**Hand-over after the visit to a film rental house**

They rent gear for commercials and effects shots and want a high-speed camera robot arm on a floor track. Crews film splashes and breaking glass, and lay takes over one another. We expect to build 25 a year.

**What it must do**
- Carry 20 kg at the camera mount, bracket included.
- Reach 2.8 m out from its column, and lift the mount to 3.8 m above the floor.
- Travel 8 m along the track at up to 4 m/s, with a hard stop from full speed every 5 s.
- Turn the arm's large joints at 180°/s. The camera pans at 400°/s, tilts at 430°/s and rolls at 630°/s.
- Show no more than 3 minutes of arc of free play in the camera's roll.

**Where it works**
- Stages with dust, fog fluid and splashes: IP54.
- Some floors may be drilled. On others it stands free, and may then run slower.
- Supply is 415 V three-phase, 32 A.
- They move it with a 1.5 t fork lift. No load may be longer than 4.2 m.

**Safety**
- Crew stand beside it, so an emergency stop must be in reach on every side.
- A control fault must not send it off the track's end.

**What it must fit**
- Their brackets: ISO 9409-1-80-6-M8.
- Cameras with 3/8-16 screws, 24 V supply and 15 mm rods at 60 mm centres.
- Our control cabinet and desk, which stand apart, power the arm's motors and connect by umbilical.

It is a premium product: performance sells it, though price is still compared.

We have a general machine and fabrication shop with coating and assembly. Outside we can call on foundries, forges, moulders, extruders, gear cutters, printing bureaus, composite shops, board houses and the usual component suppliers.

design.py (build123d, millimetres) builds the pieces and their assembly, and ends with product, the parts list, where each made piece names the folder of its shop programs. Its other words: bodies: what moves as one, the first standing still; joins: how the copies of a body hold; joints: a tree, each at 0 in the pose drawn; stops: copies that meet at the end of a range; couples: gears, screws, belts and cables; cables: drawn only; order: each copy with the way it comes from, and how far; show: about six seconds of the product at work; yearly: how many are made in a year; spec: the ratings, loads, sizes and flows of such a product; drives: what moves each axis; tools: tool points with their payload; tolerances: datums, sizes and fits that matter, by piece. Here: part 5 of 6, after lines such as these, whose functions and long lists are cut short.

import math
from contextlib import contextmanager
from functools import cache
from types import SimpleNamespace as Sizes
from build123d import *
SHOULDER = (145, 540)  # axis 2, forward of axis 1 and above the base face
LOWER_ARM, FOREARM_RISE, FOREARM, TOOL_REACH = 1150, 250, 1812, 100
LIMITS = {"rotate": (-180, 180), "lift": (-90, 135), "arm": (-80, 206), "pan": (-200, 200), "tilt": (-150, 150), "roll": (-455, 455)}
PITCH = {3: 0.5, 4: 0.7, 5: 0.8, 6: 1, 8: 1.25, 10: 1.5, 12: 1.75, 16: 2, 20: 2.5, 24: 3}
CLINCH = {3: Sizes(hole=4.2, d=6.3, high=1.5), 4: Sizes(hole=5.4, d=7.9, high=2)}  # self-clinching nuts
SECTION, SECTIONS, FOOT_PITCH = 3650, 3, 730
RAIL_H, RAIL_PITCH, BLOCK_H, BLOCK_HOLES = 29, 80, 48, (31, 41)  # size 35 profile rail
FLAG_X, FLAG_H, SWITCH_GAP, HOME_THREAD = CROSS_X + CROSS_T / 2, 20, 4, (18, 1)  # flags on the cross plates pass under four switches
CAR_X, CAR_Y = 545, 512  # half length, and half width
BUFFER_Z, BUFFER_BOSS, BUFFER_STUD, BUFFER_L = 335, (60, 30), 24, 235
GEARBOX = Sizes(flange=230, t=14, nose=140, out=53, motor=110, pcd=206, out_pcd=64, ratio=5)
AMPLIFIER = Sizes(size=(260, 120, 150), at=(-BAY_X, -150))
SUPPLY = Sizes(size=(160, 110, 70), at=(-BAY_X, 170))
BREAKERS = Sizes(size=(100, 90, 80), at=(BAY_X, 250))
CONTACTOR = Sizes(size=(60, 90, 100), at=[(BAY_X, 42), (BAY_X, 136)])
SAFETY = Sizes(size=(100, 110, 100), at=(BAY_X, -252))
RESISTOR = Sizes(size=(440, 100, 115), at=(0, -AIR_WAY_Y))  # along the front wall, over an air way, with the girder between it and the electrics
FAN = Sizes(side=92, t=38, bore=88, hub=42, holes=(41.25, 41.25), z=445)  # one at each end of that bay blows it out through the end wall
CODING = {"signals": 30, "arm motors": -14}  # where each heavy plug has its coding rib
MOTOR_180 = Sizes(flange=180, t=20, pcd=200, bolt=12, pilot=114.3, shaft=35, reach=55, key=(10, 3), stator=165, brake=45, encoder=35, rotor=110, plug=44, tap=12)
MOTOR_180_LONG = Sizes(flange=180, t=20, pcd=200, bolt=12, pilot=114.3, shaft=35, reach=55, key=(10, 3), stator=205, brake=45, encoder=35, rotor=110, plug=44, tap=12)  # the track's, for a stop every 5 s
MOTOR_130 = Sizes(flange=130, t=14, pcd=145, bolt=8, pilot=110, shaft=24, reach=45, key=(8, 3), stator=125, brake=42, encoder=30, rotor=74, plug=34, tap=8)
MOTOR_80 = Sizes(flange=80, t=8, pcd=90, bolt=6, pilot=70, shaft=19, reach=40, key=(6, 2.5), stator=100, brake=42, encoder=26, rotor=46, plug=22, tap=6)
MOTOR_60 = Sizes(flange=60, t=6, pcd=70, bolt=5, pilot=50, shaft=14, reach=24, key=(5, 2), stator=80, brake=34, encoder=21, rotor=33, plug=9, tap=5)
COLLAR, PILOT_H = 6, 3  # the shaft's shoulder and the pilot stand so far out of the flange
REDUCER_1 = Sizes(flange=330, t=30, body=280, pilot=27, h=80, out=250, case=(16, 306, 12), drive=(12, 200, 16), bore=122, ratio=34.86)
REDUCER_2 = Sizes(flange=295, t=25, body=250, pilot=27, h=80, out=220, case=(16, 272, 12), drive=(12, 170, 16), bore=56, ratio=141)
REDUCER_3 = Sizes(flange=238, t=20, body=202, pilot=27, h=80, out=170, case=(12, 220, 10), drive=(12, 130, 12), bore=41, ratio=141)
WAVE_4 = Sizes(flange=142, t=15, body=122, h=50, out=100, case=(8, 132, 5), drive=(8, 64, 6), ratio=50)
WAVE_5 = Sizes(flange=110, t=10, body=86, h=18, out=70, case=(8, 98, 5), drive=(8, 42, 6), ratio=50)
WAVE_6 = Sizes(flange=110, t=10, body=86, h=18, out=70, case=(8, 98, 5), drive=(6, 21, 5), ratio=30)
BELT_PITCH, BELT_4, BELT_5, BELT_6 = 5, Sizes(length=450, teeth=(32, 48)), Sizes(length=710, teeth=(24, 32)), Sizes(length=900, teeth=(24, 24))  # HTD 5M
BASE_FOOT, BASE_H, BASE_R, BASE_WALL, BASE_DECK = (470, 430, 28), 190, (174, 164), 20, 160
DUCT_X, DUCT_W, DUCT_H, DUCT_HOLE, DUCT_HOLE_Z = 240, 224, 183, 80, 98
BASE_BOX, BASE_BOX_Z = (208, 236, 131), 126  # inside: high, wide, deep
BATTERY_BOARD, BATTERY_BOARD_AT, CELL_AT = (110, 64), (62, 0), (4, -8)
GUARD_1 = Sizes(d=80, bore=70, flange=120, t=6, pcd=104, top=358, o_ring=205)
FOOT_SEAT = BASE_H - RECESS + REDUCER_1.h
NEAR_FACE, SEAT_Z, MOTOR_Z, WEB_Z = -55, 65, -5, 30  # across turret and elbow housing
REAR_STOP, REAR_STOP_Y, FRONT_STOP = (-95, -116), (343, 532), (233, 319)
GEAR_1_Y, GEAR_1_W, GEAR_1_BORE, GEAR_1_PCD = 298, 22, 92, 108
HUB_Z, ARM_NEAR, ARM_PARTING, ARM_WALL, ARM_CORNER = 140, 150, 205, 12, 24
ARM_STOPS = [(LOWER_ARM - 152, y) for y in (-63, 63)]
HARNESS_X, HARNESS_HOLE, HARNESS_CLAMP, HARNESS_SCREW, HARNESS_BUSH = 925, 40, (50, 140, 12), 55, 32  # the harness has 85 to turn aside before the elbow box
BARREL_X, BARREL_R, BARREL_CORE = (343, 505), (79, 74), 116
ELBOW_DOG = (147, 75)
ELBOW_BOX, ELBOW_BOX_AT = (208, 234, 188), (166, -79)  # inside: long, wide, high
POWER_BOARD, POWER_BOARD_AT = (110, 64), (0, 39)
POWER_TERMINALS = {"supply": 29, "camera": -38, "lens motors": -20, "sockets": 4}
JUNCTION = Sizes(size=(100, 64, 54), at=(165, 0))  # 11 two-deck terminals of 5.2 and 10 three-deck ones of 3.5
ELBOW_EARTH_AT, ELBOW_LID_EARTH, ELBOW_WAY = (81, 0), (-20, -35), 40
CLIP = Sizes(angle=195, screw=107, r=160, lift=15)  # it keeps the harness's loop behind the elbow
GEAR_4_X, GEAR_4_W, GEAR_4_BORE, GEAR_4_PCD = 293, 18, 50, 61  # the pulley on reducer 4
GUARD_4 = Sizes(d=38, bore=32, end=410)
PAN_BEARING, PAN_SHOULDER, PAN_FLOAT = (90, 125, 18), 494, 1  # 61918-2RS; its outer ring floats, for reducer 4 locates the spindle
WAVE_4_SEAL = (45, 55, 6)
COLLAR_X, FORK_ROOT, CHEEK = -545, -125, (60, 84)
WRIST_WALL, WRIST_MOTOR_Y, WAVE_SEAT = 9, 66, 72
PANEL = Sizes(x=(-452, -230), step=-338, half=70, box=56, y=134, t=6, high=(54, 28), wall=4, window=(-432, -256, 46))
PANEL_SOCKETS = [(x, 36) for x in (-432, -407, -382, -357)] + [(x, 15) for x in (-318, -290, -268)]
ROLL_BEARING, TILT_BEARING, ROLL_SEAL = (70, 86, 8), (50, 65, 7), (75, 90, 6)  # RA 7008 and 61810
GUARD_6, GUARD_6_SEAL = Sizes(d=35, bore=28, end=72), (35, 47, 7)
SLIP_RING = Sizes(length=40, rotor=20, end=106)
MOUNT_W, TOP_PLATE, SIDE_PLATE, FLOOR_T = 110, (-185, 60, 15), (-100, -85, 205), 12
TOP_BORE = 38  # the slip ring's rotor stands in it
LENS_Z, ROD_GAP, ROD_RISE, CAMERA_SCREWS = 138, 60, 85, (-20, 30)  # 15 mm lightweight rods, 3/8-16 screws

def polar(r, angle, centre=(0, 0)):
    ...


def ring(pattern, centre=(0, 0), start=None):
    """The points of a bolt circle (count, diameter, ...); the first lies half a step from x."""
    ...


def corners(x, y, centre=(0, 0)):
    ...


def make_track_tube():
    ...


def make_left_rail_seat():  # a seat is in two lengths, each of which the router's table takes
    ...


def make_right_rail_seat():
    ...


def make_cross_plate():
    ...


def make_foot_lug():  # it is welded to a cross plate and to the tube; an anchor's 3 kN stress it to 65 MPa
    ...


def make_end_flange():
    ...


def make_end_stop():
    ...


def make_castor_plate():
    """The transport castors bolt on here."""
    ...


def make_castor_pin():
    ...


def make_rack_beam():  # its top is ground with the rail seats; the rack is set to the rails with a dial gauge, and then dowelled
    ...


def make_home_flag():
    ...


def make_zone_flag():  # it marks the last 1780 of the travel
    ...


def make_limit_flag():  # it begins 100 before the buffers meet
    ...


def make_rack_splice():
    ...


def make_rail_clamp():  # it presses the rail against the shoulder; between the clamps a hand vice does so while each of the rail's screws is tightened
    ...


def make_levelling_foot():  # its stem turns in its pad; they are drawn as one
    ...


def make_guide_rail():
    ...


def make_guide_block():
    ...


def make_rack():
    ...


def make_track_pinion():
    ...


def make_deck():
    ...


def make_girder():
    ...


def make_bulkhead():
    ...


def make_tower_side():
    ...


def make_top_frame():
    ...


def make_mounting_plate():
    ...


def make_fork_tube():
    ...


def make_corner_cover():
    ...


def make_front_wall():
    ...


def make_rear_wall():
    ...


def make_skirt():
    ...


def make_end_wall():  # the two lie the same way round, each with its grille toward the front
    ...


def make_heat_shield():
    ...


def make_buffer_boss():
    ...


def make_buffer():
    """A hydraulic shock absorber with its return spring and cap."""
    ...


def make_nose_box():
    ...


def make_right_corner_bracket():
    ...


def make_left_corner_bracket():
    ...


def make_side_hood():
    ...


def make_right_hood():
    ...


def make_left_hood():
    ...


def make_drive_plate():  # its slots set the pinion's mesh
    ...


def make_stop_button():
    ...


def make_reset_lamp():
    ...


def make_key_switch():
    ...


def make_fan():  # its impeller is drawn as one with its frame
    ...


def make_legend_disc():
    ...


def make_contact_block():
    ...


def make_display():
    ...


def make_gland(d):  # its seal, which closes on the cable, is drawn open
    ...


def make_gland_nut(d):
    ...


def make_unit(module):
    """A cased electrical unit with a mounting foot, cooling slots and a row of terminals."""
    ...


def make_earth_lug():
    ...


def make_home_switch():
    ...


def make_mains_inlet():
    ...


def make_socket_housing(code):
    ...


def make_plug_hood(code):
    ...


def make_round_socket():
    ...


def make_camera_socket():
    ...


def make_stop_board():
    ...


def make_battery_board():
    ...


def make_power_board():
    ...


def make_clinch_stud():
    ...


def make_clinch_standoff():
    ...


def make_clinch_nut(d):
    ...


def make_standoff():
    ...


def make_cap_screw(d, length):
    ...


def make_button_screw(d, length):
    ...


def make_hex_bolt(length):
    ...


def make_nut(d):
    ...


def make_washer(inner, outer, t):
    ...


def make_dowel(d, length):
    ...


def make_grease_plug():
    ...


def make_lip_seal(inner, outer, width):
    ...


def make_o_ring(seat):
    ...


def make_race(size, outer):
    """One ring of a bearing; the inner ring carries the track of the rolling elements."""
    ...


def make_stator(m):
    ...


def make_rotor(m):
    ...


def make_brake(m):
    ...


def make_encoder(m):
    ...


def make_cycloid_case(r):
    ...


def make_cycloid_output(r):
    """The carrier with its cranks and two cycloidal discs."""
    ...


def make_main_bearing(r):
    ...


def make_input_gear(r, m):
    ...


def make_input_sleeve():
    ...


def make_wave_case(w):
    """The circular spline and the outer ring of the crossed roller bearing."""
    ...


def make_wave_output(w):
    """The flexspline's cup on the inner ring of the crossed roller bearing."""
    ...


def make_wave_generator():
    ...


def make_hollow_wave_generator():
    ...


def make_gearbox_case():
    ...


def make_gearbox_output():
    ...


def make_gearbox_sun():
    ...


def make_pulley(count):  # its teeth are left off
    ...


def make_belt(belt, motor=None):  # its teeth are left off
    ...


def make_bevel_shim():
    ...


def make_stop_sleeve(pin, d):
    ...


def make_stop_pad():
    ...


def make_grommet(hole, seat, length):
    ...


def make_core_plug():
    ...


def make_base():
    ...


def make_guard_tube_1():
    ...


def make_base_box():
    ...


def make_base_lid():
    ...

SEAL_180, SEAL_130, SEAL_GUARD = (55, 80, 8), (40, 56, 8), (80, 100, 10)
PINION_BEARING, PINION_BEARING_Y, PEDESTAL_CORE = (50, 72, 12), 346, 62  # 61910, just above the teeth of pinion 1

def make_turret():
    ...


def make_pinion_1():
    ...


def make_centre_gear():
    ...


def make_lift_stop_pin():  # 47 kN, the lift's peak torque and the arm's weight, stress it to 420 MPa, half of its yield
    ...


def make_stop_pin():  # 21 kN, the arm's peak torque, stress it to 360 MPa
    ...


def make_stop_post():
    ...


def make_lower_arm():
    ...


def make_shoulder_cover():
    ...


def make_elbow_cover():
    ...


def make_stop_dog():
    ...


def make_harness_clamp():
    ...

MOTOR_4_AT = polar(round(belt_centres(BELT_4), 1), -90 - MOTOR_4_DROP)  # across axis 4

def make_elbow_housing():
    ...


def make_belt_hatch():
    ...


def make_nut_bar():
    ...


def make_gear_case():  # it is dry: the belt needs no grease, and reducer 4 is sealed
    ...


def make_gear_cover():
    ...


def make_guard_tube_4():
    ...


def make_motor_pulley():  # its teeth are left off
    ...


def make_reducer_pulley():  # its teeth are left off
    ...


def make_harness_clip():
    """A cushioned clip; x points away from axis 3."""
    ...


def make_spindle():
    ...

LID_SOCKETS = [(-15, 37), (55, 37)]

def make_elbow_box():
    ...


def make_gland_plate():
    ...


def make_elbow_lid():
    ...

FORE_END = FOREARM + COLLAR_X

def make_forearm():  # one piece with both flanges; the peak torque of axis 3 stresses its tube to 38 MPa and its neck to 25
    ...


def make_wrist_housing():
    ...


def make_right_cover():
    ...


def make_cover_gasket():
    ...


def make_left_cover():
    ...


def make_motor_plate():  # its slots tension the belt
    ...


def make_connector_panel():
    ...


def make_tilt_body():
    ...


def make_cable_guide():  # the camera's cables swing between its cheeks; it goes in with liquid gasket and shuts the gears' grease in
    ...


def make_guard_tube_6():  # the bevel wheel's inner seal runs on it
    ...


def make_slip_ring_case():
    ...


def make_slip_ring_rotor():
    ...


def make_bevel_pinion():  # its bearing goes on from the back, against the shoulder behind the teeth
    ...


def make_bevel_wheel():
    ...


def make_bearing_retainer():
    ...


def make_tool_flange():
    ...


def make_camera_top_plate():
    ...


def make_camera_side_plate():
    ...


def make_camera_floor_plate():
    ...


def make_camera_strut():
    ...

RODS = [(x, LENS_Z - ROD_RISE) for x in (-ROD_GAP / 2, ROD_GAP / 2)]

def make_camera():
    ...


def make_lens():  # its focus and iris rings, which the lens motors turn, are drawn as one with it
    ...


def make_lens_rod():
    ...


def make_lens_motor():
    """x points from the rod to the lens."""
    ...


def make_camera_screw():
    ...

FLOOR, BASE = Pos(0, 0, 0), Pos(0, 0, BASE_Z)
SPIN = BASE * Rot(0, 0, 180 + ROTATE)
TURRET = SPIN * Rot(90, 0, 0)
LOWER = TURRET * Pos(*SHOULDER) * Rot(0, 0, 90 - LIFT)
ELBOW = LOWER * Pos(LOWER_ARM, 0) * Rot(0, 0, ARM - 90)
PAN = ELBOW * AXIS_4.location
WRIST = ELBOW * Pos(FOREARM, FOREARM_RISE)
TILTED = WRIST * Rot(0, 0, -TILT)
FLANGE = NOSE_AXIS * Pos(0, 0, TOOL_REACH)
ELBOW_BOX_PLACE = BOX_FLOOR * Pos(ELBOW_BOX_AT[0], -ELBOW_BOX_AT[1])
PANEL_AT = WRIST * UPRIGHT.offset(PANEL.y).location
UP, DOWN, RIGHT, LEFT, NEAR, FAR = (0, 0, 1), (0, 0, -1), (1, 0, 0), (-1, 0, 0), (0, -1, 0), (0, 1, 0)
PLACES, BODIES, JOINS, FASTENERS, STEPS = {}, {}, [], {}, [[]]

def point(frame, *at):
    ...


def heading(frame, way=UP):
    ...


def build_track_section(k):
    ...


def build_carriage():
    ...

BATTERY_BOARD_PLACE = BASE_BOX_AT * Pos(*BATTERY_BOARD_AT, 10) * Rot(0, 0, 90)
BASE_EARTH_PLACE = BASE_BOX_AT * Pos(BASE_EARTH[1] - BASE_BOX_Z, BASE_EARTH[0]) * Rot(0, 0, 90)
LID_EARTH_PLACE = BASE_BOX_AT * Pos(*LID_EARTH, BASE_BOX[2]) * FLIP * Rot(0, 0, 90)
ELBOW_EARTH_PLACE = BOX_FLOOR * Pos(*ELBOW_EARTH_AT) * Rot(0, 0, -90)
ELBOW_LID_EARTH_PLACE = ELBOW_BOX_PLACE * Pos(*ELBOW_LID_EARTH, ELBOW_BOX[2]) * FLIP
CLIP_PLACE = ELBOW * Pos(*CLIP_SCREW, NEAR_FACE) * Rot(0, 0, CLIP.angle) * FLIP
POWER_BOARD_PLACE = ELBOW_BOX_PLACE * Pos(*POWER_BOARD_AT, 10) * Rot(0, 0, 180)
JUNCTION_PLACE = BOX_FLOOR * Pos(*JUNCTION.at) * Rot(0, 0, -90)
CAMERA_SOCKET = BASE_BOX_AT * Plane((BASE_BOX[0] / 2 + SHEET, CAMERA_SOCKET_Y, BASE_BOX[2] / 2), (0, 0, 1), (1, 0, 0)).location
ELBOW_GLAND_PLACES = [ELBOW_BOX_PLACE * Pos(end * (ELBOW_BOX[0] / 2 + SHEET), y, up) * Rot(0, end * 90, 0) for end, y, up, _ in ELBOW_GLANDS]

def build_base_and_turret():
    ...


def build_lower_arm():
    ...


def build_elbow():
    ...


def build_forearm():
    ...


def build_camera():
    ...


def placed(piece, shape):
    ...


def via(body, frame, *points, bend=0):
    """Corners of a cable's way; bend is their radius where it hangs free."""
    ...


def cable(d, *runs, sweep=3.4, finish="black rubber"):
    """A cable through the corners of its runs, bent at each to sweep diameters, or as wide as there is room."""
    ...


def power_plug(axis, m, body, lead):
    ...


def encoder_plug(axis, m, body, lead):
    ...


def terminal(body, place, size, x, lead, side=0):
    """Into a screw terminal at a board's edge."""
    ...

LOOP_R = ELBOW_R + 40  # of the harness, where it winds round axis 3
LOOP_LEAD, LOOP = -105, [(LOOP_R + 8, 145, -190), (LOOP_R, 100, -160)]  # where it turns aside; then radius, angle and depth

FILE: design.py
def arm_cables():
    car, elbow, fore, high = "carriage", "elbow", "forearm", BASE_BOX_Z
    socket = lambda y, z, lead: via(car, BASE, (-DUCT_X - BASE_BOX[2] + 12, y, high + z), (-DUCT_X - BASE_BOX[2] + 12 + lead, y, high + z))
    rise = lambda y, z, x, top: via(car, BASE, (-DUCT_X - 25, y, z), (-x, y, z), (-x, y, BASE_DECK)) + via("turret", SPIN, (x, -y, top))  # through axis 1
    turret = lambda *points, bend=0: via("turret", TURRET, *points, bend=bend)
    housing = lambda *points, bend=0: via(elbow, ELBOW, *points, bend=bend)
    side = lambda y, lead: via(elbow, JUNCTION_PLACE, *[(-JUNCTION.size[1] / 2 - out, y, JUNCTION.size[2] - 6) for out in (lead, 0)])
    top = lambda y, lead: via(elbow, JUNCTION_PLACE, *[(10 - JUNCTION.size[1] / 2, y, JUNCTION.size[2] + out) for out in (0, lead)])
    gland = lambda k, across, *z: via(elbow, ELBOW_GLAND_PLACES[k], *[(0, across, v) for v in z])
    board = lambda name, lead, shift=0: terminal(elbow, POWER_BOARD_PLACE, POWER_BOARD, POWER_TERMINALS[name], lead, shift)
    lid = lambda k, shift: via(elbow, ELBOW_BOX_PLACE * Pos(*LID_SOCKETS[k]), *[(shift, 0, ELBOW_BOX[2] - 7 - lead) for lead in (41, 0)])
    panel_socket = lambda k, shift, lead: via(fore, PANEL_AT, *[(PANEL_SOCKETS[k][0] + shift, PANEL.box - 9 - v, PANEL_SOCKETS[k][1]) for v in (lead, 0)])
    wrist = lambda *points: via(fore, WRIST, *points)
    lane = lambda k: polar(10.5, 360 / 7 * k) if k < 7 else (0, 0)
    tube = lambda k, x: via(elbow, PAN, (*lane(k), x), (*lane(k), GUARD_4.end)) + via(fore, PAN, (*lane(k), FORE_END - 60))  # through axis 4
    nose = lambda x, y: wrist((-200, -12, y), (-70, x, y)) + via("wrist", TILTED, (-8, x, y), (GUARD_6.end - SLIP_RING.length, x, y))  # to the slip ring
    camera = lambda x, y, *points: via("flange", FLANGE, (x, y, SLIP_RING.end - TOOL_REACH), (x, y, TOP_PLATE[2] + 13), *points)  # from the slip ring
    return [
        cable(12, socket(45, 24, 35), rise(-23, 84, -12, 392), turret((-12, 385, -125)), turret((-200, 372, -125), (-295, 420, -40), bend=70), power_plug(1, MOTOR_180, "turret", 50), sweep=4),
        cable(12, socket(45, -24, 35), rise(-11, 74, 12, 395), turret((12, 385, -90), (50, 364, -136)), power_plug(2, MOTOR_180, "turret", 44)),
        cable(7, socket(-45, 20, 30), rise(-25, 98, 2, 384), turret((-1, 368, -145)), turret((-215, 362, -145), (-272, 480, -40), bend=90), encoder_plug(1, MOTOR_180, "turret", 100), sweep=6),
        cable(7, socket(-45, -20, 30), rise(0, 64, 26, 408), turret((26, 398, -90), (30, 385, -232)), encoder_plug(2, MOTOR_180, "turret", 100), sweep=5),
        cable(5, socket(-45, 0, 80), terminal(car, BATTERY_BOARD_PLACE, BATTERY_BOARD, 0, 30)),
        cable(5, socket(45, 36, 40), via(car, BASE_EARTH_PLACE, (-50, 0, 30), (-50, 0, 4), (-28, 0, 4)), finish="green plastic"),  # earth
        cable(4, socket(45, -36, 45), via(car, LID_EARTH_PLACE, (-62, 0, 59), (-62, 0, 4), (-28, 0, 4)), finish="green plastic"),  # earth
        cable(5, socket(-45, 36, 40), via(car, CAMERA_SOCKET, (0, 0, -35), (0, 0, 0))),
        cable(20, socket(45, 0, 28), rise(10, 84, -6, 402), turret((-6, 385, 300), (100, 400, 385), (*SHOULDER, 385), (*SHOULDER, 300)),
              via("lower arm", LOWER, (0, 0, 206), (HARNESS_X - 200, 0, 206), (HARNESS_X - 100, 0, 218), (HARNESS_X, 0, 218), (HARNESS_X, 0, LOOP_LEAD)),
              via("lower arm", LOWER, *[(*polar(r, a, (LOWER_ARM, 0)), z) for r, a, z in LOOP], bend=120),
              via(elbow, CLIP_PLACE, *[(CLIP.r - CLIP.screw, y, CLIP.lift) for y in (-56, 36)]), housing((*polar(LOOP_R + 6, 148), -105), bend=150), gland(0, 0, 115, -125), side(28, 0)[1:], sweep=3.2),
        cable(10, side(-30, 38)[::-1], gland(1, -3.8, -30, 75), housing((-132, 45, -110), bend=50), power_plug(3, MOTOR_130, elbow, 54), sweep=4),
        cable(7, side(-18, 48)[::-1], gland(1, 5.2, -30, 70), housing((-85, 90, -160), bend=80), encoder_plug(3, MOTOR_130, elbow, 70), sweep=5),
        cable(7, top(-42, 111), gland(2, -2.8, -60, 80), power_plug(4, MOTOR_80, elbow, 32)),
        cable(5, top(-32, 101), gland(2, 4, -50, 90), encoder_plug(4, MOTOR_80, elbow, 62)),
        cable(5, side(-40, 14)[::-1], board("supply", 16)),
        cable(5, board("sockets", 22, -3)[::-1], via(elbow, ELBOW_BOX_PLACE, (-5, -5, 100)), lid(0, 0)),
        cable(3, lid(0, 4)[::-1], lid(1, 0)),
        cable(4, via(elbow, ELBOW_EARTH_PLACE, (-28, 0, 4), (-44, 0, 4), (-44, 0, 85), (-22, 45, 85), (-22, 45, JUNCTION.size[2])), finish="green plastic"),  # earth
        cable(4, via(elbow, ELBOW_EARTH_PLACE, (-28, 0, 4), (-50, 0, 4), (-56, -6, 110)), via(elbow, ELBOW_LID_EARTH_PLACE, (-66, 0, 4), (-28, 0, 4)), finish="green plastic"),  # earth
        cable(7, top(-20, 56), tube(0, 225), wrist((-420, 18, 0), (-200, 18, -15)), power_plug(5, MOTOR_60, fore, 40)),
        cable(5, top(-8, 56), tube(1, 225), wrist((-420, 18, 20), (-215, 18, 40)), encoder_plug(5, MOTOR_60, fore, 38)),
        cable(7, top(6, 50), tube(2, 230), wrist((-510, 10, 15)), power_plug(6, MOTOR_60, fore, 45)),
        cable(5, top(18, 48), tube(6, 232), wrist((-505, 16, -20)), encoder_plug(6, MOTOR_60, fore, 45)),
        cable(5, board("sockets", 22, 3)[::-1], housing((170, 235, -45)), tube(5, 230), wrist((-420, 4, -14), (-332, 4, -14), (-332, 120, 20)), panel_socket(3, 0, 67)),
        *[cable(2, panel_socket(k, 4, 25)[::-1], panel_socket(k + 1, -4, 25)) for k in (0, 1, 2, 4, 5)],
        cable(2, panel_socket(3, 4, 20)[::-1], via(fore, PANEL_AT, (PANEL.step - 12, 27, 15)), panel_socket(4, -4, 20)),
        cable(7, board("camera", 28)[::-1], housing((198, 232, -40)), tube(7, 240), nose(0, 5)),
        cable(5, board("lens motors", 22)[::-1], housing((180, 228, -45)), tube(3, 232), nose(-4, -4)),
        cable(5, top(32, 44), tube(4, 238), nose(3, -3)),  # video, sync and trigger
        cable(7, camera(-2, 5, (-2, 95, TOP_PLATE[2] + 13), (-2, 95, SIDE_PLATE[2] - 134))),
        cable(4, camera(6, 3, (20, 105, TOP_PLATE[2] + 13), (20, 105, SIDE_PLATE[2] - 134))),
        cable(5, camera(-4, -5, *[(RODS[0][0], -90, z) for z in (TOP_PLATE[2] + 8, RODS[0][1] - 13)])),
        cable(5, camera(3, -5, (2, -115, TOP_PLATE[2] + 13))),
    ]


if __name__ == "__main__":
    for section in range(SECTIONS):
        build_track_section(section)
    build_carriage()
    build_base_and_turret()
    build_lower_arm()
    build_elbow()
    build_forearm()
    build_camera()
    assembly = Compound(children=[
        *placed("Cross plate", make_cross_plate()),  # Cross plate
        *placed("Track tube", make_track_tube()),  # Track tube
        *placed("End flange", make_end_flange()),  # End flange
        *placed("Left rail seat", make_left_rail_seat()),  # Left rail seat
        *placed("Right rail seat", make_right_rail_seat()),  # Right rail seat
        *placed("Foot lug", make_foot_lug()),  # Foot lug
        *placed("Castor plate", make_castor_plate()),  # Castor plate
        *placed("Castor pin", make_castor_pin()),  # Castor pin
        *placed("Rack beam", make_rack_beam()),  # Rack beam
        *placed("Zone flag", make_zone_flag()),  # Zone flag
        *placed("Limit flag", make_limit_flag()),  # Limit flag
        *placed("Levelling foot", make_levelling_foot()),  # Levelling foot
        *placed("Nut M20", make_nut(20)),  # Nut M20
        *placed("Rail clamp", make_rail_clamp()),  # Rail clamp
        *placed("Guide rail", make_guide_rail()),  # Guide rail
        *placed("Rack", make_rack()),  # Rack
        *placed("Dowel 8x50", make_dowel(8, 50)),  # Dowel 8x50
        *placed("Home flag", make_home_flag()),  # Home flag
        *placed("Dowel 12x24", make_dowel(12, 24)),  # Dowel 12x24
        *placed("Nut M12", make_nut(12)),  # Nut M12
        *placed("Rack splice", make_rack_splice()),  # Rack splice
        *placed("Deck", make_deck()),  # Deck
        *placed("Bulkhead", make_bulkhead()),  # Bulkhead
        *placed("Tower side", make_tower_side()),  # Tower side
        *placed("Girder", make_girder()),  # Girder
        *placed("Fork tube", make_fork_tube()),  # Fork tube
        *placed("Top frame", make_top_frame()),  # Top frame
        *placed("End wall", make_end_wall()),  # End wall
        *placed("Buffer boss", make_buffer_boss()),  # Buffer boss
        *placed("Nose box", make_nose_box()),  # Nose box
        *placed("Front wall", make_front_wall()),  # Front wall
        *placed("Skirt", make_skirt()),  # Skirt
        *placed("Right corner bracket", make_right_corner_bracket()),  # Right corner bracket
        *placed("Left corner bracket", make_left_corner_bracket()),  # Left corner bracket
        *placed("Rear wall", make_rear_wall()),  # Rear wall
        *placed("Guide block", make_guide_block()),  # Guide block
        *placed("Buffer", make_buffer()),  # Buffer
        *placed("Home switch", make_home_switch()),  # Home switch
        *placed("Zone switch", make_home_switch()),  # Zone switch
        *placed("Limit switch", make_home_switch()),  # Limit switch
        *placed("Safety relay", make_unit(SAFETY)),  # Safety relay
        *placed("Track amplifier", make_unit(AMPLIFIER)),  # Track amplifier
        *placed("Power supply", make_unit(SUPPLY)),  # Power supply
        *placed("Breakers", make_unit(BREAKERS)),  # Breakers
        *placed("Braking resistor", make_unit(RESISTOR)),  # Braking resistor
        *placed("Heat shield", make_heat_shield()),  # Heat shield
        *placed("Fan", make_fan()),  # Fan
        *placed("Corner cover", make_corner_cover()),  # Corner cover
        *placed("Contactor", make_unit(CONTACTOR)),  # Contactor
        *placed("Earth lug", make_earth_lug()),  # Earth lug
        *placed("Standoff", make_standoff()),  # Standoff
        *placed("Stop board", make_stop_board()),  # Stop board
        *placed("Mains inlet", make_mains_inlet()),  # Mains inlet
        *placed("Socket housing", make_socket_housing(CODING["signals"])),  # Socket housing
        *placed("Motor socket", make_socket_housing(CODING["arm motors"])),  # Motor socket
        *placed("End stop", make_end_stop()),  # End stop
        *placed("Drive plate", make_drive_plate()),  # Drive plate
        *placed("Gearbox case", make_gearbox_case()),  # Gearbox case
        *placed("Gearbox output", make_gearbox_output()),  # Gearbox output
        *placed("Gearbox sun", make_gearbox_sun()),  # Gearbox sun
        *placed("Track pinion", make_track_pinion()),  # Track pinion
        *placed("Washer M12", make_washer(13, 24, 2.5)),  # Washer M12
        *placed("Motor 180 stator", make_stator(MOTOR_180)),  # Motor 180 stator
        *placed("Motor 180 rotor", make_rotor(MOTOR_180)),  # Motor 180 rotor
        *placed("Motor 180 brake", make_brake(MOTOR_180)),  # Motor 180 brake
        *placed("Motor 180 encoder", make_encoder(MOTOR_180)),  # Motor 180 encoder
        *placed("Motor 180 long stator", make_stator(MOTOR_180_LONG)),  # Motor 180 long stator
        *placed("Motor 180 long rotor", make_rotor(MOTOR_180_LONG)),  # Motor 180 long rotor
        *placed("Motor 180 long brake", make_brake(MOTOR_180_LONG)),  # Motor 180 long brake
        *placed("Motor 180 long encoder", make_encoder(MOTOR_180_LONG)),  # Motor 180 long encoder
        *placed("Mounting plate", make_mounting_plate()),  # Mounting plate
        *placed("Dowel 12x30", make_dowel(12, 30)),  # Dowel 12x30
        *placed("Dowel 12x40", make_dowel(12, 40)),  # Dowel 12x40
        *placed("Side hood", make_side_hood()),  # Side hood
        *placed("Legend disc", make_legend_disc()),  # Legend disc
        *placed("Stop button", make_stop_button()),  # Stop button
        *placed("Contact block", make_contact_block()),  # Contact block
        *placed("Clinch nut M3", make_clinch_nut(3)),  # Clinch nut M3
        *placed("Display", make_display()),  # Display
        *placed("Right hood", make_right_hood()),  # Right hood
        *placed("Reset lamp", make_reset_lamp()),  # Reset lamp
        *placed("Key switch", make_key_switch()),  # Key switch
        *placed("Reset block", make_contact_block()),  # Reset block
        *placed("Left hood", make_left_hood()),  # Left hood
        *placed("Gland M40", make_gland(40)),  # Gland M40
        *placed("Gland nut M40", make_gland_nut(40)),  # Gland nut M40
        *placed("Gland M25", make_gland(25)),  # Gland M25
        *placed("Gland nut M25", make_gland_nut(25)),  # Gland nut M25
        *placed("Turret", make_turret()),  # Turret
        *placed("Guard seal", make_lip_seal(*SEAL_GUARD)),  # Guard seal
        *placed("Motor seal 55", make_lip_seal(*SEAL_180)),  # Motor seal 55
        *placed("Reducer 1 case", make_cycloid_case(REDUCER_1)),  # Reducer 1 case
        *placed("Reducer 1 output", make_cycloid_output(REDUCER_1)),  # Reducer 1 output
        *placed("Reducer 1 input", make_input_sleeve()),  # Reducer 1 input
        *placed("Reducer 1 main bearing", make_main_bearing(REDUCER_1)),  # Reducer 1 main bearing
        *placed("O-ring 1", make_o_ring(REDUCER_1.body)),  # O-ring 1
        *placed("Centre gear", make_centre_gear()),  # Centre gear
        *placed("Base", make_base()),  # Base
        *placed("Guard tube 1", make_guard_tube_1()),  # Guard tube 1

        *placed("Guard O-ring", make_o_ring(GUARD_1.d)),  # Guard O-ring
        *placed("Base box", make_base_box()),  # Base box
        *placed("Clinch standoff", make_clinch_standoff()),  # Clinch standoff
        *placed("Clinch nut M4", make_clinch_nut(4)),  # Clinch nut M4
        *placed("Camera socket", make_camera_socket()),  # Camera socket
        *placed("Base grommet", make_grommet(DUCT_HOLE - 4, DUCT_HOLE, 8)),  # Base grommet
        *placed("Battery board", make_battery_board()),  # Battery board
        *placed("Base lid", make_base_lid()),  # Base lid
        *placed("Clinch stud", make_clinch_stud()),  # Clinch stud
        *placed("Nut M6", make_nut(6)),  # Nut M6
        *placed("Plug hood", make_plug_hood(CODING["signals"])),  # Plug hood
        *placed("Motor plug hood", make_plug_hood(CODING["arm motors"])),  # Motor plug hood
        *placed("Pinion 1", make_pinion_1()),  # Pinion 1
        *placed("Pinion bearing inner ring", make_race(PINION_BEARING, outer=False)),  # Pinion bearing inner ring
        *placed("Pinion bearing outer ring", make_race(PINION_BEARING, outer=True)),  # Pinion bearing outer ring
        *placed("Grease plug", make_grease_plug()),  # Grease plug
        *placed("Stop post", make_stop_post()),  # Stop post
        *placed("Stop pad", make_stop_pad()),  # Stop pad
        *placed("Stop pin", make_stop_pin()),  # Stop pin
        *placed("Stop sleeve", make_stop_sleeve(25, 36)),  # Stop sleeve
        *placed("Lift stop pin", make_lift_stop_pin()),  # Lift stop pin
        *placed("Lift stop sleeve", make_stop_sleeve(32, 44)),  # Lift stop sleeve
        *placed("Reducer 2 case", make_cycloid_case(REDUCER_2)),  # Reducer 2 case
        *placed("Reducer 2 output", make_cycloid_output(REDUCER_2)),  # Reducer 2 output
        *placed("Reducer 2 input", make_input_gear(REDUCER_2, MOTOR_180)),  # Reducer 2 input
        *placed("Reducer 2 main bearing", make_main_bearing(REDUCER_2)),  # Reducer 2 main bearing
        *placed("O-ring 2", make_o_ring(REDUCER_2.body)),  # O-ring 2
        *placed("Lower arm", make_lower_arm()),  # Lower arm
        *placed("Core plug", make_core_plug()),  # Core plug
        *placed("Stop dog", make_stop_dog()),  # Stop dog
        *placed("Harness clamp", make_harness_clamp()),  # Harness clamp
        *placed("Harness grommet", make_grommet(20, HARNESS_BUSH, HARNESS_CLAMP[2])),  # Harness grommet
        *placed("Harness clip", make_harness_clip()),  # Harness clip
        *placed("Shoulder cover", make_shoulder_cover()),  # Shoulder cover
        *placed("Elbow housing", make_elbow_housing()),  # Elbow housing
        *placed("Motor seal 40", make_lip_seal(*SEAL_130)),  # Motor seal 40
        *placed("Reducer 3 case", make_cycloid_case(REDUCER_3)),  # Reducer 3 case
        *placed("Reducer 3 output", make_cycloid_output(REDUCER_3)),  # Reducer 3 output
        *placed("Reducer 3 input", make_input_gear(REDUCER_3, MOTOR_130)),  # Reducer 3 input
        *placed("Reducer 3 main bearing", make_main_bearing(REDUCER_3)),  # Reducer 3 main bearing
        *placed("O-ring 3", make_o_ring(REDUCER_3.body)),  # O-ring 3
        *placed("Motor 130 stator", make_stator(MOTOR_130)),  # Motor 130 stator
        *placed("Motor 130 rotor", make_rotor(MOTOR_130)),  # Motor 130 rotor
        *placed("Motor 130 brake", make_brake(MOTOR_130)),  # Motor 130 brake
        *placed("Motor 130 encoder", make_encoder(MOTOR_130)),  # Motor 130 encoder
        *placed("Reducer 4 case", make_wave_case(WAVE_4)),  # Reducer 4 case
        *placed("Reducer 4 output", make_wave_output(WAVE_4)),  # Reducer 4 output
        *placed("Reducer 4 wave generator", make_hollow_wave_generator()),  # Reducer 4 wave generator
        *placed("Gear case", make_gear_case()),  # Gear case
        *placed("Spindle", make_spindle()),  # Spindle
        *placed("Reducer 4 seal", make_lip_seal(*WAVE_4_SEAL)),  # Reducer 4 seal
        *placed("Pan bearing inner ring", make_race(PAN_BEARING, outer=False)),  # Pan bearing inner ring
        *placed("Pan bearing outer ring", make_race(PAN_BEARING, outer=True)),  # Pan bearing outer ring
        *placed("Motor 80 stator", make_stator(MOTOR_80)),  # Motor 80 stator
        *placed("Motor 80 rotor", make_rotor(MOTOR_80)),  # Motor 80 rotor
        *placed("Motor 80 brake", make_brake(MOTOR_80)),  # Motor 80 brake
        *placed("Motor 80 encoder", make_encoder(MOTOR_80)),  # Motor 80 encoder
        *placed("Nut bar", make_nut_bar()),  # Nut bar
        *placed("Motor pulley", make_motor_pulley()),  # Motor pulley
        *placed("Shaft washer 6", make_washer(6.6, 27, 2)),  # Shaft washer 6
        *placed("Reducer pulley", make_reducer_pulley()),  # Reducer pulley
        *placed("Belt 4", make_belt(BELT_4, MOTOR_4_AT)),  # Belt 4
        *placed("Gear cover", make_gear_cover()),  # Gear cover
        *placed("Belt hatch", make_belt_hatch()),  # Belt hatch
        *placed("Guard tube 4", make_guard_tube_4()),  # Guard tube 4
        *placed("Elbow box", make_elbow_box()),  # Elbow box
        *placed("Gland plate", make_gland_plate()),  # Gland plate
        *placed("Elbow grommet", make_grommet(GUARD_4.bore, ELBOW_WAY, 4)),  # Elbow grommet
        *placed("Gland M20", make_gland(20)),  # Gland M20
        *placed("Gland nut M20", make_gland_nut(20)),  # Gland nut M20
        *placed("Junction block", make_unit(JUNCTION)),  # Junction block
        *placed("Power board", make_power_board()),  # Power board
        *placed("Elbow lid", make_elbow_lid()),  # Elbow lid
        *placed("Round socket", make_round_socket()),  # Round socket
        *placed("Socket nut", make_gland_nut(12)),  # Socket nut
        *placed("Elbow cover", make_elbow_cover()),  # Elbow cover
        *placed("Forearm", make_forearm()),  # Forearm
        *placed("Wrist housing", make_wrist_housing()),  # Wrist housing
        *placed("Tilt body", make_tilt_body()),  # Tilt body
        *placed("Dowel 4x14", make_dowel(4, 14)),  # Dowel 4x14
        *placed("Cable guide", make_cable_guide()),  # Cable guide
        *placed("Guard tube 6", make_guard_tube_6()),  # Guard tube 6
        *placed("Reducer 5 case", make_wave_case(WAVE_5)),  # Reducer 5 case
        *placed("Reducer 5 output", make_wave_output(WAVE_5)),  # Reducer 5 output
        *placed("Reducer 5 wave generator", make_wave_generator()),  # Reducer 5 wave generator
        *placed("Reducer 6 case", make_wave_case(WAVE_6)),  # Reducer 6 case
        *placed("Reducer 6 output", make_wave_output(WAVE_6)),  # Reducer 6 output
        *placed("Reducer 6 wave generator", make_wave_generator()),  # Reducer 6 wave generator
        *placed("Bevel shim", make_bevel_shim()),  # Bevel shim
        *placed("Bevel pinion", make_bevel_pinion()),  # Bevel pinion
        *placed("Tilt bearing inner ring", make_race(TILT_BEARING, outer=False)),  # Tilt bearing inner ring
        *placed("Tilt bearing outer ring", make_race(TILT_BEARING, outer=True)),  # Tilt bearing outer ring
        *placed("Bevel wheel", make_bevel_wheel()),  # Bevel wheel
        *placed("Roll bearing inner ring", make_race(ROLL_BEARING, outer=False)),  # Roll bearing inner ring
        *placed("Roll bearing outer ring", make_race(ROLL_BEARING, outer=True)),  # Roll bearing outer ring
        *placed("Bearing retainer", make_bearing_retainer()),  # Bearing retainer
        *placed("Roll seal", make_lip_seal(*ROLL_SEAL)),  # Roll seal
        *placed("Wheel seal", make_lip_seal(*GUARD_6_SEAL)),  # Wheel seal
        *placed("Slip ring case", make_slip_ring_case()),  # Slip ring case
        *placed("Slip ring rotor", make_slip_ring_rotor()),  # Slip ring rotor
        *placed("Tool flange", make_tool_flange()),  # Tool flange
        *placed("Dowel 8x20", make_dowel(8, 20)),  # Dowel 8x20
        *placed("Motor plate", make_motor_plate()),  # Motor plate
        *placed("Motor 60 stator", make_stator(MOTOR_60)),  # Motor 60 stator
        *placed("Motor 60 rotor", make_rotor(MOTOR_60)),  # Motor 60 rotor
        *placed("Motor 60 brake", make_brake(MOTOR_60)),  # Motor 60 brake
        *placed("Motor 60 encoder", make_encoder(MOTOR_60)),  # Motor 60 encoder
        *placed("Washer M5", make_washer(5.3, 10, 1)),  # Washer M5
        *placed("Pulley 24", make_pulley(24)),  # Pulley 24
        *placed("Shaft washer 5", make_washer(5.5, 20, 1.5)),  # Shaft washer 5
        *placed("Pulley 32", make_pulley(32)),  # Pulley 32
        *placed("Belt 5", make_belt(BELT_5)),  # Belt 5
        *placed("Cover gasket", make_cover_gasket()),  # Cover gasket
        *placed("Left cover", make_left_cover()),  # Left cover
        *placed("Belt 6", make_belt(BELT_6)),  # Belt 6
        *placed("Right cover", make_right_cover()),  # Right cover
        *placed("Connector panel", make_connector_panel()),  # Connector panel
        *placed("Camera top plate", make_camera_top_plate()),  # Camera top plate
        *placed("Flange grommet", make_grommet(SLIP_RING.rotor - 0.6, TOP_BORE, 10)),  # Flange grommet
        *placed("Camera side plate", make_camera_side_plate()),  # Camera side plate
        *placed("Camera strut", make_camera_strut()),  # Camera strut
        *placed("Camera floor plate", make_camera_floor_plate()),  # Camera floor plate
        *placed("Camera", make_camera()),  # Camera
        *placed("Camera screw", make_camera_screw()),  # Camera screw
        *placed("Lens rod", make_lens_rod()),  # Lens rod
        *placed("Lens motor", make_lens_motor()),  # Lens motor
        *placed("Lens", make_lens()),  # Lens
        *placed("Button screw M3x6", make_button_screw(3, 6)),  # Button screw M3x6
        *placed("Button screw M3x10", make_button_screw(3, 10)),  # Button screw M3x10
        *placed("Button screw M4x8", make_button_screw(4, 8)),  # Button screw M4x8
        *placed("Button screw M4x12", make_button_screw(4, 12)),  # Button screw M4x12
        *placed("Button screw M4x16, thread lock", make_button_screw(4, 16)),  # Button screw M4x16, thread lock
        *placed("Button screw M5x8, thread lock", make_button_screw(5, 8)),  # Button screw M5x8, thread lock
        *placed("Button screw M5x10", make_button_screw(5, 10)),  # Button screw M5x10
        *placed("Button screw M5x12, thread lock", make_button_screw(5, 12)),  # Button screw M5x12, thread lock
        *placed("Button screw M6x16", make_button_screw(6, 16)),  # Button screw M6x16
        *placed("Button screw M6x16, thread lock", make_button_screw(6, 16)),  # Button screw M6x16, thread lock
        *placed("Cap screw M4x10", make_cap_screw(4, 10)),  # Cap screw M4x10
        *placed("Cap screw M4x16, thread lock", make_cap_screw(4, 16)),  # Cap screw M4x16, thread lock
        *placed("Cap screw M4x25, thread lock", make_cap_screw(4, 25)),  # Cap screw M4x25, thread lock
        *placed("Cap screw M4x30", make_cap_screw(4, 30)),  # Cap screw M4x30
        *placed("Cap screw M5x12", make_cap_screw(5, 12)),  # Cap screw M5x12
        *placed("Cap screw M5x16", make_cap_screw(5, 16)),  # Cap screw M5x16
        *placed("Cap screw M5x16, thread lock", make_cap_screw(5, 16)),  # Cap screw M5x16, thread lock
        *placed("Cap screw M5x20", make_cap_screw(5, 20)),  # Cap screw M5x20
        *placed("Cap screw M5x25, thread lock", make_cap_screw(5, 25)),  # Cap screw M5x25, thread lock
        *placed("Cap screw M5x35", make_cap_screw(5, 35)),  # Cap screw M5x35
        *placed("Cap screw M6x12, thread lock", make_cap_screw(6, 12)),  # Cap screw M6x12, thread lock
        *placed("Cap screw M6x16, thread lock", make_cap_screw(6, 16)),  # Cap screw M6x16, thread lock
        *placed("Cap screw M6x20, thread lock", make_cap_screw(6, 20)),  # Cap screw M6x20, thread lock
        *placed("Cap screw M6x20", make_cap_screw(6, 20)),  # Cap screw M6x20
        *placed("Cap screw M6x25, thread lock", make_cap_screw(6, 25)),  # Cap screw M6x25, thread lock
        *placed("Cap screw M6x25", make_cap_screw(6, 25)),  # Cap screw M6x25
        *placed("Cap screw M6x40", make_cap_screw(6, 40)),  # Cap screw M6x40
        *placed("Cap screw M8x16, thread lock", make_cap_screw(8, 16)),  # Cap screw M8x16, thread lock
        *placed("Cap screw M8x25", make_cap_screw(8, 25)),  # Cap screw M8x25
        *placed("Cap screw M8x30", make_cap_screw(8, 30)),  # Cap screw M8x30
        *placed("Cap screw M10x25", make_cap_screw(10, 25)),  # Cap screw M10x25
        *placed("Cap screw M10x35", make_cap_screw(10, 35)),  # Cap screw M10x35
        *placed("Cap screw M10x40", make_cap_screw(10, 40)),  # Cap screw M10x40
        *placed("Cap screw M10x40, thread lock", make_cap_screw(10, 40)),  # Cap screw M10x40, thread lock
        *placed("Cap screw M12x30, thread lock", make_cap_screw(12, 30)),  # Cap screw M12x30, thread lock
        *placed("Cap screw M12x40", make_cap_screw(12, 40)),  # Cap screw M12x40
        *placed("Cap screw M12x45", make_cap_screw(12, 45)),  # Cap screw M12x45
        *placed("Cap screw M12x50", make_cap_screw(12, 50)),  # Cap screw M12x50
        *placed("Cap screw M12x100, thread lock", make_cap_screw(12, 100)),  # Cap screw M12x100, thread lock
        *placed("Cap screw M16x50", make_cap_screw(16, 50)),  # Cap screw M16x50
        *placed("Cap screw M20x45, thread lock", make_cap_screw(20, 45)),  # Cap screw M20x45, thread lock
        *placed("Hex bolt M12x20", make_hex_bolt(20)),  # Hex bolt M12x20
        *placed("Hex bolt M12x40", make_hex_bolt(40)),  # Hex bolt M12x40
        *placed("Hex bolt M12x50", make_hex_bolt(50)),  # Hex bolt M12x50
    ])

# ================================================================ The product
BLACK, GREY = "#1d1e23 paint", "#2e3038 paint"
S235, DC01, AL6061, A356, C45, CRMO = "mild steel S235", "steel DC01", "aluminium 6061-T6", "aluminium A356", "steel C45", "alloy steel 42CrMo4"
MADE = {
    (S235, BLACK): ["Track tube", "Left rail seat", "Right rail seat", "Cross plate", "Foot lug", "End flange", "End stop", "Castor plate", "Castor pin", "Rack beam", "Home flag", "Zone flag", "Limit flag", "Deck", "Girder", "Bulkhead", "Tower side", "Top frame", "Mounting plate", "Fork tube",
                    "Front wall", "Rear wall", "Skirt", "End wall", "Buffer boss", "Corner cover"],
    (S235, "zinc steel"): ["Rail clamp", "Rack splice", "Drive plate", "Nut bar"],
    (DC01, "zinc steel"): ["Heat shield"],
    (DC01, GREY): ["Side hood", "Left hood", "Right hood", "Right corner bracket", "Left corner bracket"],
    (DC01, BLACK): ["Nose box", "Base box", "Base lid", "Elbow box", "Gland plate", "Elbow lid"],
    ("cast iron", BLACK): ["Base"],
    ("ductile iron", BLACK): ["Turret", "Lower arm"],
    (A356, BLACK): ["Elbow housing", "Wrist housing", "Tilt body"],  # they come from the foundry heat-treated to T6
    (AL6061, BLACK): ["Shoulder cover", "Elbow cover", "Gear case", "Gear cover", "Belt hatch", "Forearm", "Left cover", "Right cover"],
    (AL6061, "black anodised aluminium"): ["Harness clamp", "Connector panel", "Bearing retainer", "Cable guide", "Camera top plate", "Camera side plate", "Camera floor plate", "Camera strut"],
    (AL6061, "aluminium"): ["Motor plate", "Guard tube 1", "Guard tube 4"],
    (CRMO, "steel"): ["Pinion 1", "Centre gear", "Bevel pinion", "Bevel wheel"],
    (CRMO, "blackened steel"): ["Stop pin", "Lift stop pin"],
    (C45, "blackened steel"): ["Spindle", "Tool flange", "Stop post", "Guard tube 6"],
    (C45, "zinc steel"): ["Stop dog"],
    ("rubber NBR", "black rubber"): ["Cover gasket"],
    ("FR4", "green plastic"): ["Stop board", "Battery board", "Power board"],
}


def thread(d, points, z0, z1, male=False, pitch=None):
    return [{"male": male, "d": d, "pitch": pitch or PITCH[d], "from": [*p, z0], "to": [*p, z1]} for p in points]


def bought(name, finish, grams, threads=(), **more):
    return {"bought": name, "finish": finish, "grams": grams, **({"threads": list(threads)} if threads else {}), **more}


def motor_parts(m, rating, grams):
    name, size = f"AC servomotor {rating}, absolute encoder, thermal protector", "180 long" if m is MOTOR_180_LONG else m.flange
    return {f"Motor {size} stator": bought(name, "aluminium", 0.6 * grams), f"Motor {size} rotor": bought(name, "steel", 0.24 * grams, thread(m.tap, CENTRE, m.reach, m.reach - 2.6 * m.tap)),
            f"Motor {size} brake": bought(name, "dark grey paint", 0.14 * grams), f"Motor {size} encoder": bought(name, "black plastic", 0.02 * grams)}


def o_ring(seat):
    return {"bought": f"ORING {seat - 5}x3", "material": "rubber NBR"}


def cycloid_parts(n, r, rating, grams, input_threads=()):
    name = f"cycloidal reducer {rating}"
    return {f"Reducer {n} case": bought(name, "blackened steel", 0.38 * grams), f"Reducer {n} output": bought(name, "steel", 0.55 * grams, thread(r.drive[2], ring(r.drive), r.h, r.h - 2 * r.drive[2])),
            f"Reducer {n} input": bought(name, "steel", 0.03 * grams, input_threads), f"Reducer {n} main bearing": bought(name, "chrome", 0.02 * grams),
            f"O-ring {n}": o_ring(r.body)}


def wave_parts(n, w, size, grams, input_threads):
    name = f"strain wave reducer size {size}, {w.ratio}:1, sealed and greased for life, with crossed roller bearing"
    return {f"Reducer {n} case": bought(name, "steel", 0.45 * grams), f"Reducer {n} output": bought(name, "steel", 0.35 * grams, thread(w.drive[2], ring(w.drive), w.h, w.h - 2.2 * w.drive[2])),
            f"Reducer {n} wave generator": bought(name, "steel", 0.2 * grams, input_threads), **({f"Reducer {n} seal": bought(name, "black rubber", 10, material="rubber FKM")} if w is WAVE_4 else {})}


def bearing_parts(piece, name, grams):
    return {f"{piece} {part} ring": bought(name, "chrome", grams / 2) for part in ("inner", "outer")}


def seal(size):
    return bought("lip seal {}x{}x{}".format(*size), "black rubber", round(size[1] * size[2] / 25), material="rubber NBR")


CENTRE = [(0, 0)]
SHAFT_END = thread(5, CENTRE, WAVE_SEAT - CHEEK[1] - MOTOR_60.reach, WAVE_SEAT - CHEEK[1] - COLLAR - 5)
RAIL, RACK_SET, GEARBOX_NAME = "profile rail size 35 with flanged blocks", "rack set, circular pitch 10, hardened, drilled to order, 40 tooth pinion", "planetary gearbox 5:1, 450 N m"
SIGNAL_PLUG = "heavy-duty connector set size 16B, coded, 72 poles 10 A and two coaxial: bulkhead socket and plug hood, latched by levers"
MOTOR_PLUG = "heavy-duty connector set size 16B, coded, 500 V, 6 poles 40 A and 36 poles 16 A: bulkhead socket and plug hood, latched by levers"
SLIP_RING_NAME = "capsule slip ring 28 x 40, 12 ways 24 V 5 A and two 75 ohm video ways, 300 rpm"
BOUGHT = {
    "Levelling foot": bought("levelling foot M20 x 160, swivel pad 70", "zinc steel", 630, thread(20, CENTRE, 30, 162, True)),
    **{f"Nut M{d}": {"bought": f"ISO4032 M{d}"} for d in (6, 12, 20)}, "Washer M12": {"bought": "ISO7089 M12"}, "Washer M5": {"bought": "ISO7089 M5"},
    **{f"Dowel {size}": {"bought": f"ISO2338 {size}"} for size in ("12x40", "12x30", "12x24", "8x50", "8x20", "4x14")},
    "Clinch standoff": {"bought": "STANDOFF M3x12"}, "Clinch stud": {"bought": "STUD M6x12"}, **{f"Clinch nut M{d}": {"bought": f"CLINCH M{d}"} for d in CLINCH},
    "Guide rail": bought(RAIL, "chrome", 23000), "Guide block": bought(RAIL, "steel", 2000, thread(10, corners(*BLOCK_HOLES), BLOCK_H, BLOCK_H - 18)),
    "Rack": bought(RACK_SET, "steel", 36400), "Track pinion": bought(RACK_SET, "steel", 3000),
    "Gearbox case": bought(GEARBOX_NAME, "dark grey paint", 10000, thread(12, ring((4, MOTOR_180.pcd)), -GEARBOX.motor, 20 - GEARBOX.motor)),
    "Gearbox output": bought(GEARBOX_NAME, "steel", 5500, thread(10, ring((6, GEARBOX.out_pcd)), GEARBOX.out, GEARBOX.out - 20)), "Gearbox sun": bought(GEARBOX_NAME, "steel", 1000),
    "Buffer": bought("hydraulic shock absorber buffer, 100 stroke, 800 J, 8 kN, M24 stud", "chrome", 1700, thread(24, CENTRE, 0, -26, True)),
    "Home switch": bought("inductive proximity switch M18, range 8, 24 V", "zinc steel", 90, thread(HOME_THREAD[0], CENTRE, 0, -40, True, HOME_THREAD[1])),
    **dict.fromkeys(("Zone switch", "Limit switch"), bought("inductive safety switch M18, range 8, 24 V, two monitored outputs", "zinc steel", 90, thread(HOME_THREAD[0], CENTRE, 0, -40, True, HOME_THREAD[1]))),
    "Fan": bought("axial fan 92x92x38, IP54, 24 V 18 W, 120 m3/h at 150 Pa, for air to 70 C, speed set by its own thermistor, frame tapped M4", "black plastic", 260, thread(4, corners(*FAN.holes), 0, 10)),
    "Key switch": bought("key switch 22 mm, spring return", "black plastic", 60, thread(22, CENTRE, 0, -22, True, 1.5)),
    "Safety relay": bought("configurable safety relay 24 V 5 W, category 4, PL e: pulsed inputs, monitored reset, contactor feedback, instant and delayed outputs", "yellow plastic", 600),
    "Track amplifier": bought("servo amplifier 415 V, 33 A, 70 A peak, 24 V control supply, encoder battery, safe speed, safe torque off and safe brake control, finger-safe terminals", "grey plastic", 6500), "Power supply": bought("power supply 415 V to 24 V 10 A", "aluminium", 1100),
    "Breakers": bought("circuit breakers 415 V, three poles C 32 A and two poles 2 A, on their rail, finger-safe terminals", "grey plastic", 750), "Braking resistor": bought("braking resistor 18 ohm, 2000 W, in a guard, with thermal cut-out", "zinc steel", 4200),
    "Contactor": bought("safety contactor 415 V 40 A, 24 V coil, mirror contact, finger-safe terminals", "grey plastic", 800),
    "Junction block": bought("terminal block on its rail, 22 ways 500 V 24 A on two decks, 30 signal ways on three, two coaxial couplers", "grey plastic", 320), "Earth lug": bought("crimp ring terminal M6 for the earth wire", "zinc steel", 6),
    "Stop button": bought("emergency stop button 22 mm", "#d8281e plastic", 40, thread(22, CENTRE, 0, -22, True, 1.5)), "Reset lamp": bought("lit reset button 22 mm, 24 V", "#d8281e plastic", 35, thread(22, CENTRE, 0, -22, True, 1.5)),
    "Reset block": bought("contact block with ring nut, one normally open contact, 24 V 6 A", "black plastic", 40, thread(22, CENTRE, 0, 24, pitch=1.5)),
    "Contact block": bought("contact block with ring nut, two normally closed contacts, positive opening, 24 V 6 A", "black plastic", 45, thread(22, CENTRE, 0, 24, pitch=1.5)), "Legend disc": bought("emergency stop legend disc 60", "yellow plastic", 5),
    "Display": bought("red LED panel display 24 V", "#b01810 plastic", 45),
    **{f"Gland M{d}": bought(f"cable gland M{d}", "black plastic", 1.5 * d, thread(d, CENTRE, 0, -12, True, 1.5)) for d in (20, 25, 40)},
    **{f"Gland nut M{d}": bought(f"gland lock nut M{d}", "black plastic", d / 4, thread(d, CENTRE, 0, 6, pitch=1.5)) for d in (20, 25, 40)},
    "Socket housing": bought(SIGNAL_PLUG, "aluminium", 320), "Plug hood": bought(SIGNAL_PLUG, "aluminium", 420), "Motor socket": bought(MOTOR_PLUG, "aluminium", 320), "Motor plug hood": bought(MOTOR_PLUG, "aluminium", 420),
    "Mains inlet": bought("panel inlet IEC 60309, 415 V 32 A, five poles", "#c0281e plastic", 220),
    "Slip ring case": bought(SLIP_RING_NAME, "aluminium", 35), "Slip ring rotor": bought(SLIP_RING_NAME, "black plastic", 35),
    "Camera socket": bought("multipole camera socket with cover, 48 V 16 A", "aluminium", 220),
    "Round socket": bought("push-pull panel socket M12, 48 V 8 A", "chrome", 18, thread(12, CENTRE, 0, -9, True, 1)), "Socket nut": bought("panel socket nut M12x1", "chrome", 4, thread(12, CENTRE, 0, 6, pitch=1)),
    "Standoff": bought("hexagon standoff M3x10", "brass", 2, thread(3, CENTRE, 0, -6, True) + thread(3, CENTRE, 10, 3)),
    **motor_parts(MOTOR_180, "5.5 kW at 1500 rpm, 35 N m at 24 A, 102 N m peak, 4500 rpm at most, 24 V brake 72 N m", 26000),
    **motor_parts(MOTOR_180_LONG, "7.5 kW at 1500 rpm, 48 N m at 33 A, 140 N m peak, 4500 rpm at most, 24 V brake 72 N m", 32000), **motor_parts(MOTOR_130, "1.8 kW, 11.5 N m, 29 N m peak, 4500 rpm, 24 V brake 20 N m", 11000),
    **motor_parts(MOTOR_80, "750 W, 2.4 N m, 8.4 N m peak, 6000 rpm, 24 V brake 2.4 N m", 3000), **motor_parts(MOTOR_60, "400 W, 1.3 N m, 4.5 N m peak, 6000 rpm, 24 V brake 1.3 N m", 1700),
    **cycloid_parts(1, REDUCER_1, "hollow, size 200, 34.86:1, 1960 N m, 4900 N m peak", 56000, thread(6, ring((6, GEAR_1_PCD)), FOOT_SEAT - GEAR_1_Y, FOOT_SEAT - GEAR_1_Y + 16)),
    **cycloid_parts(2, REDUCER_2, "size 380, 141:1, 3700 N m", 44000), **cycloid_parts(3, REDUCER_3, "size 160, 141:1, 1600 N m", 22000),
    **wave_parts(4, WAVE_4, 32, 3600, thread(5, ring((6, GEAR_4_PCD)), GEAR_4_X + GEAR_4_W - BARREL_X[0], GEAR_4_X + GEAR_4_W - BARREL_X[0] + 11)), **wave_parts(5, WAVE_5, 25, 1200, SHAFT_END), **wave_parts(6, WAVE_6, 25, 1200, SHAFT_END),
    **bearing_parts("Pan bearing", "ball bearing 61918-2RS, 90x125x18", 590), **bearing_parts("Pinion bearing", "ball bearing 61910, 50x72x12", 140),
    **bearing_parts("Tilt bearing", "ball bearing 61810-2RS, 50x65x7", 52), **bearing_parts("Roll bearing", "crossed roller bearing RA 7008, 70x86x8", 100),
    "Guard O-ring": o_ring(GUARD_1.d), "Guard seal": seal(SEAL_GUARD), "Motor seal 55": seal(SEAL_180), "Motor seal 40": seal(SEAL_130), "Wheel seal": seal(GUARD_6_SEAL), "Roll seal": seal(ROLL_SEAL),
    "Bevel shim": bought("ground shim 54x0.5, seven holes, from a set of 0.2 to 0.8 in steps of 0.02", "steel", 8), "Harness clip": bought("cushioned cable clip 22, long foot, for M6", "zinc steel", 25),
    "Motor pulley": bought("toothed pulley HTD 5M, 32 teeth, long hub, keyed bore 19", "aluminium", 100), "Reducer pulley": bought("toothed pulley HTD 5M, 48 teeth, bore 50, six holes", "aluminium", 115),
    **{f"Pulley {n}": bought(f"toothed pulley HTD 5M, {n} teeth, keyed bore 14", "aluminium", 2.2 * n) for n in (24, 32)},
    **{f"Belt {n}": bought(f"toothed belt HTD 5M-{belt.length}-9, 5 mm pitch", "black rubber", 28, material="rubber CR") for n, belt in ((4, BELT_4), (5, BELT_5), (6, BELT_6))},
    "Shaft washer 5": bought("shaft end washer 5.5x20x1.5", "zinc steel", 3), "Shaft washer 6": bought("shaft end washer 6.6x27x2", "zinc steel", 8),
    "Grease plug": bought("screw plug M12 with captive seal", "blackened steel", 14, thread(12, CENTRE, 0, -12, True)), "Core plug": bought("rubber-cased end cap 70x8", "black rubber", 40, material="rubber NBR"),
    "Harness grommet": bought("split cable grip grommet 32, for a 20 mm cable", "black rubber", 14, material="rubber EPDM"), "Flange grommet": bought("grommet 38, bore 20", "black rubber", 14, material="rubber EPDM"),
    "Base grommet": bought("open cable grommet 80", "black rubber", 10, material="rubber EPDM"), "Elbow grommet": bought("open cable grommet 40", "black rubber", 5, material="rubber EPDM"),
    "Stop sleeve": bought("polyurethane buffer sleeve 36x25x40", "black rubber", 35, material="TPU"), "Lift stop sleeve": bought("polyurethane buffer sleeve 44x32x40", "black rubber", 45, material="TPU"),
    "Stop pad": bought("polyurethane buffer 30x20, M8 stud", "black rubber", 25, thread(8, CENTRE, 0, -12, True)),
    "Camera": bought("cinema camera body, 24 V, with PL clamp ring and rod clamps", "dark grey paint", 5200, thread(9.525, [(0, y) for y in CAMERA_SCREWS], SIDE_PLATE[2], SIDE_PLATE[2] - 10, pitch=1.5875)),
    "Lens": bought("PL prime lens", "blackened steel", 1900), "Lens rod": bought("15 mm rod, 150 long", "steel", 70), "Lens motor": bought("lens motor with rod clamp, module 0.8, 24 V, with its own driver and encoder on a CAN bus", "aluminium", 240),
    "Camera screw": bought("camera screw 3/8-16", "steel", 18, thread(9.525, CENTRE, -FLOOR_T, -FLOOR_T - 8, True, 1.5875)),
}
STUD = thread(16, CENTRE, -4, -22, True)
PLANNED = {"Stop pin": STUD, "Lift stop pin": thread(24, CENTRE, -5, -36, True), "Stop post": STUD, "Elbow housing": thread(16, [ELBOW_DOG], SEAT_Z, SEAT_Z - 27), "Lower arm": thread(16, ARM_STOPS, HUB_Z, HUB_Z + 25),
           "Turret": thread(24, [FRONT_STOP], SEAT_Z, SEAT_Z - 39.5) + [{"male": False, "d": 16, "pitch": 2, **{end: [REAR_STOP[0], REAR_STOP_Y[0] - deep, -REAR_STOP[1]] for end, deep in (("from", 0), ("to", 25))}}]}
pieces = {name: {"folder": name.lower().replace(" ", "_"), "material": material, "finish": finish, **({"threads": PLANNED[name]} if name in PLANNED else {})} for (material, finish), names in MADE.items() for name in names}
pieces |= BOUGHT | {name: {"bought": standard} for name, standard in FASTENERS.items()}


def hinge(name, on, moves, frame, way=UP, pose=None):
    joint = {"name": name, "type": "hinge", "on": on, "moves": moves, "at": point(frame, 0, 0, 0), "axis": list(heading(frame, way))}
    return joint if pose is None else joint | {"range": [limit - pose for limit in LIMITS[name]]}


def unit(follows, drive, ratio, *between):
    return {"follows": follows, "drive": drive, "ratio": ratio, "between": list(between), "unit": True}


def drive(joint, motor, copy_number, rated, peak, speed):
    return {"joint": joint, "by": [f"Motor {motor} stator-{copy_number}", f"Motor {motor} rotor-{copy_number}"], "rated": rated, "peak": peak, "speed": speed, "brake": True}


TRAVEL = SECTIONS * SECTION / 2 - CAR_X - BUFFER_BOSS[1] - BUFFER_L
product = {
    "name": "Cinema camera robot arm on track",
    "yearly": 25,
    "pieces": pieces,
    "bodies": BODIES,
    "joins": JOINS,
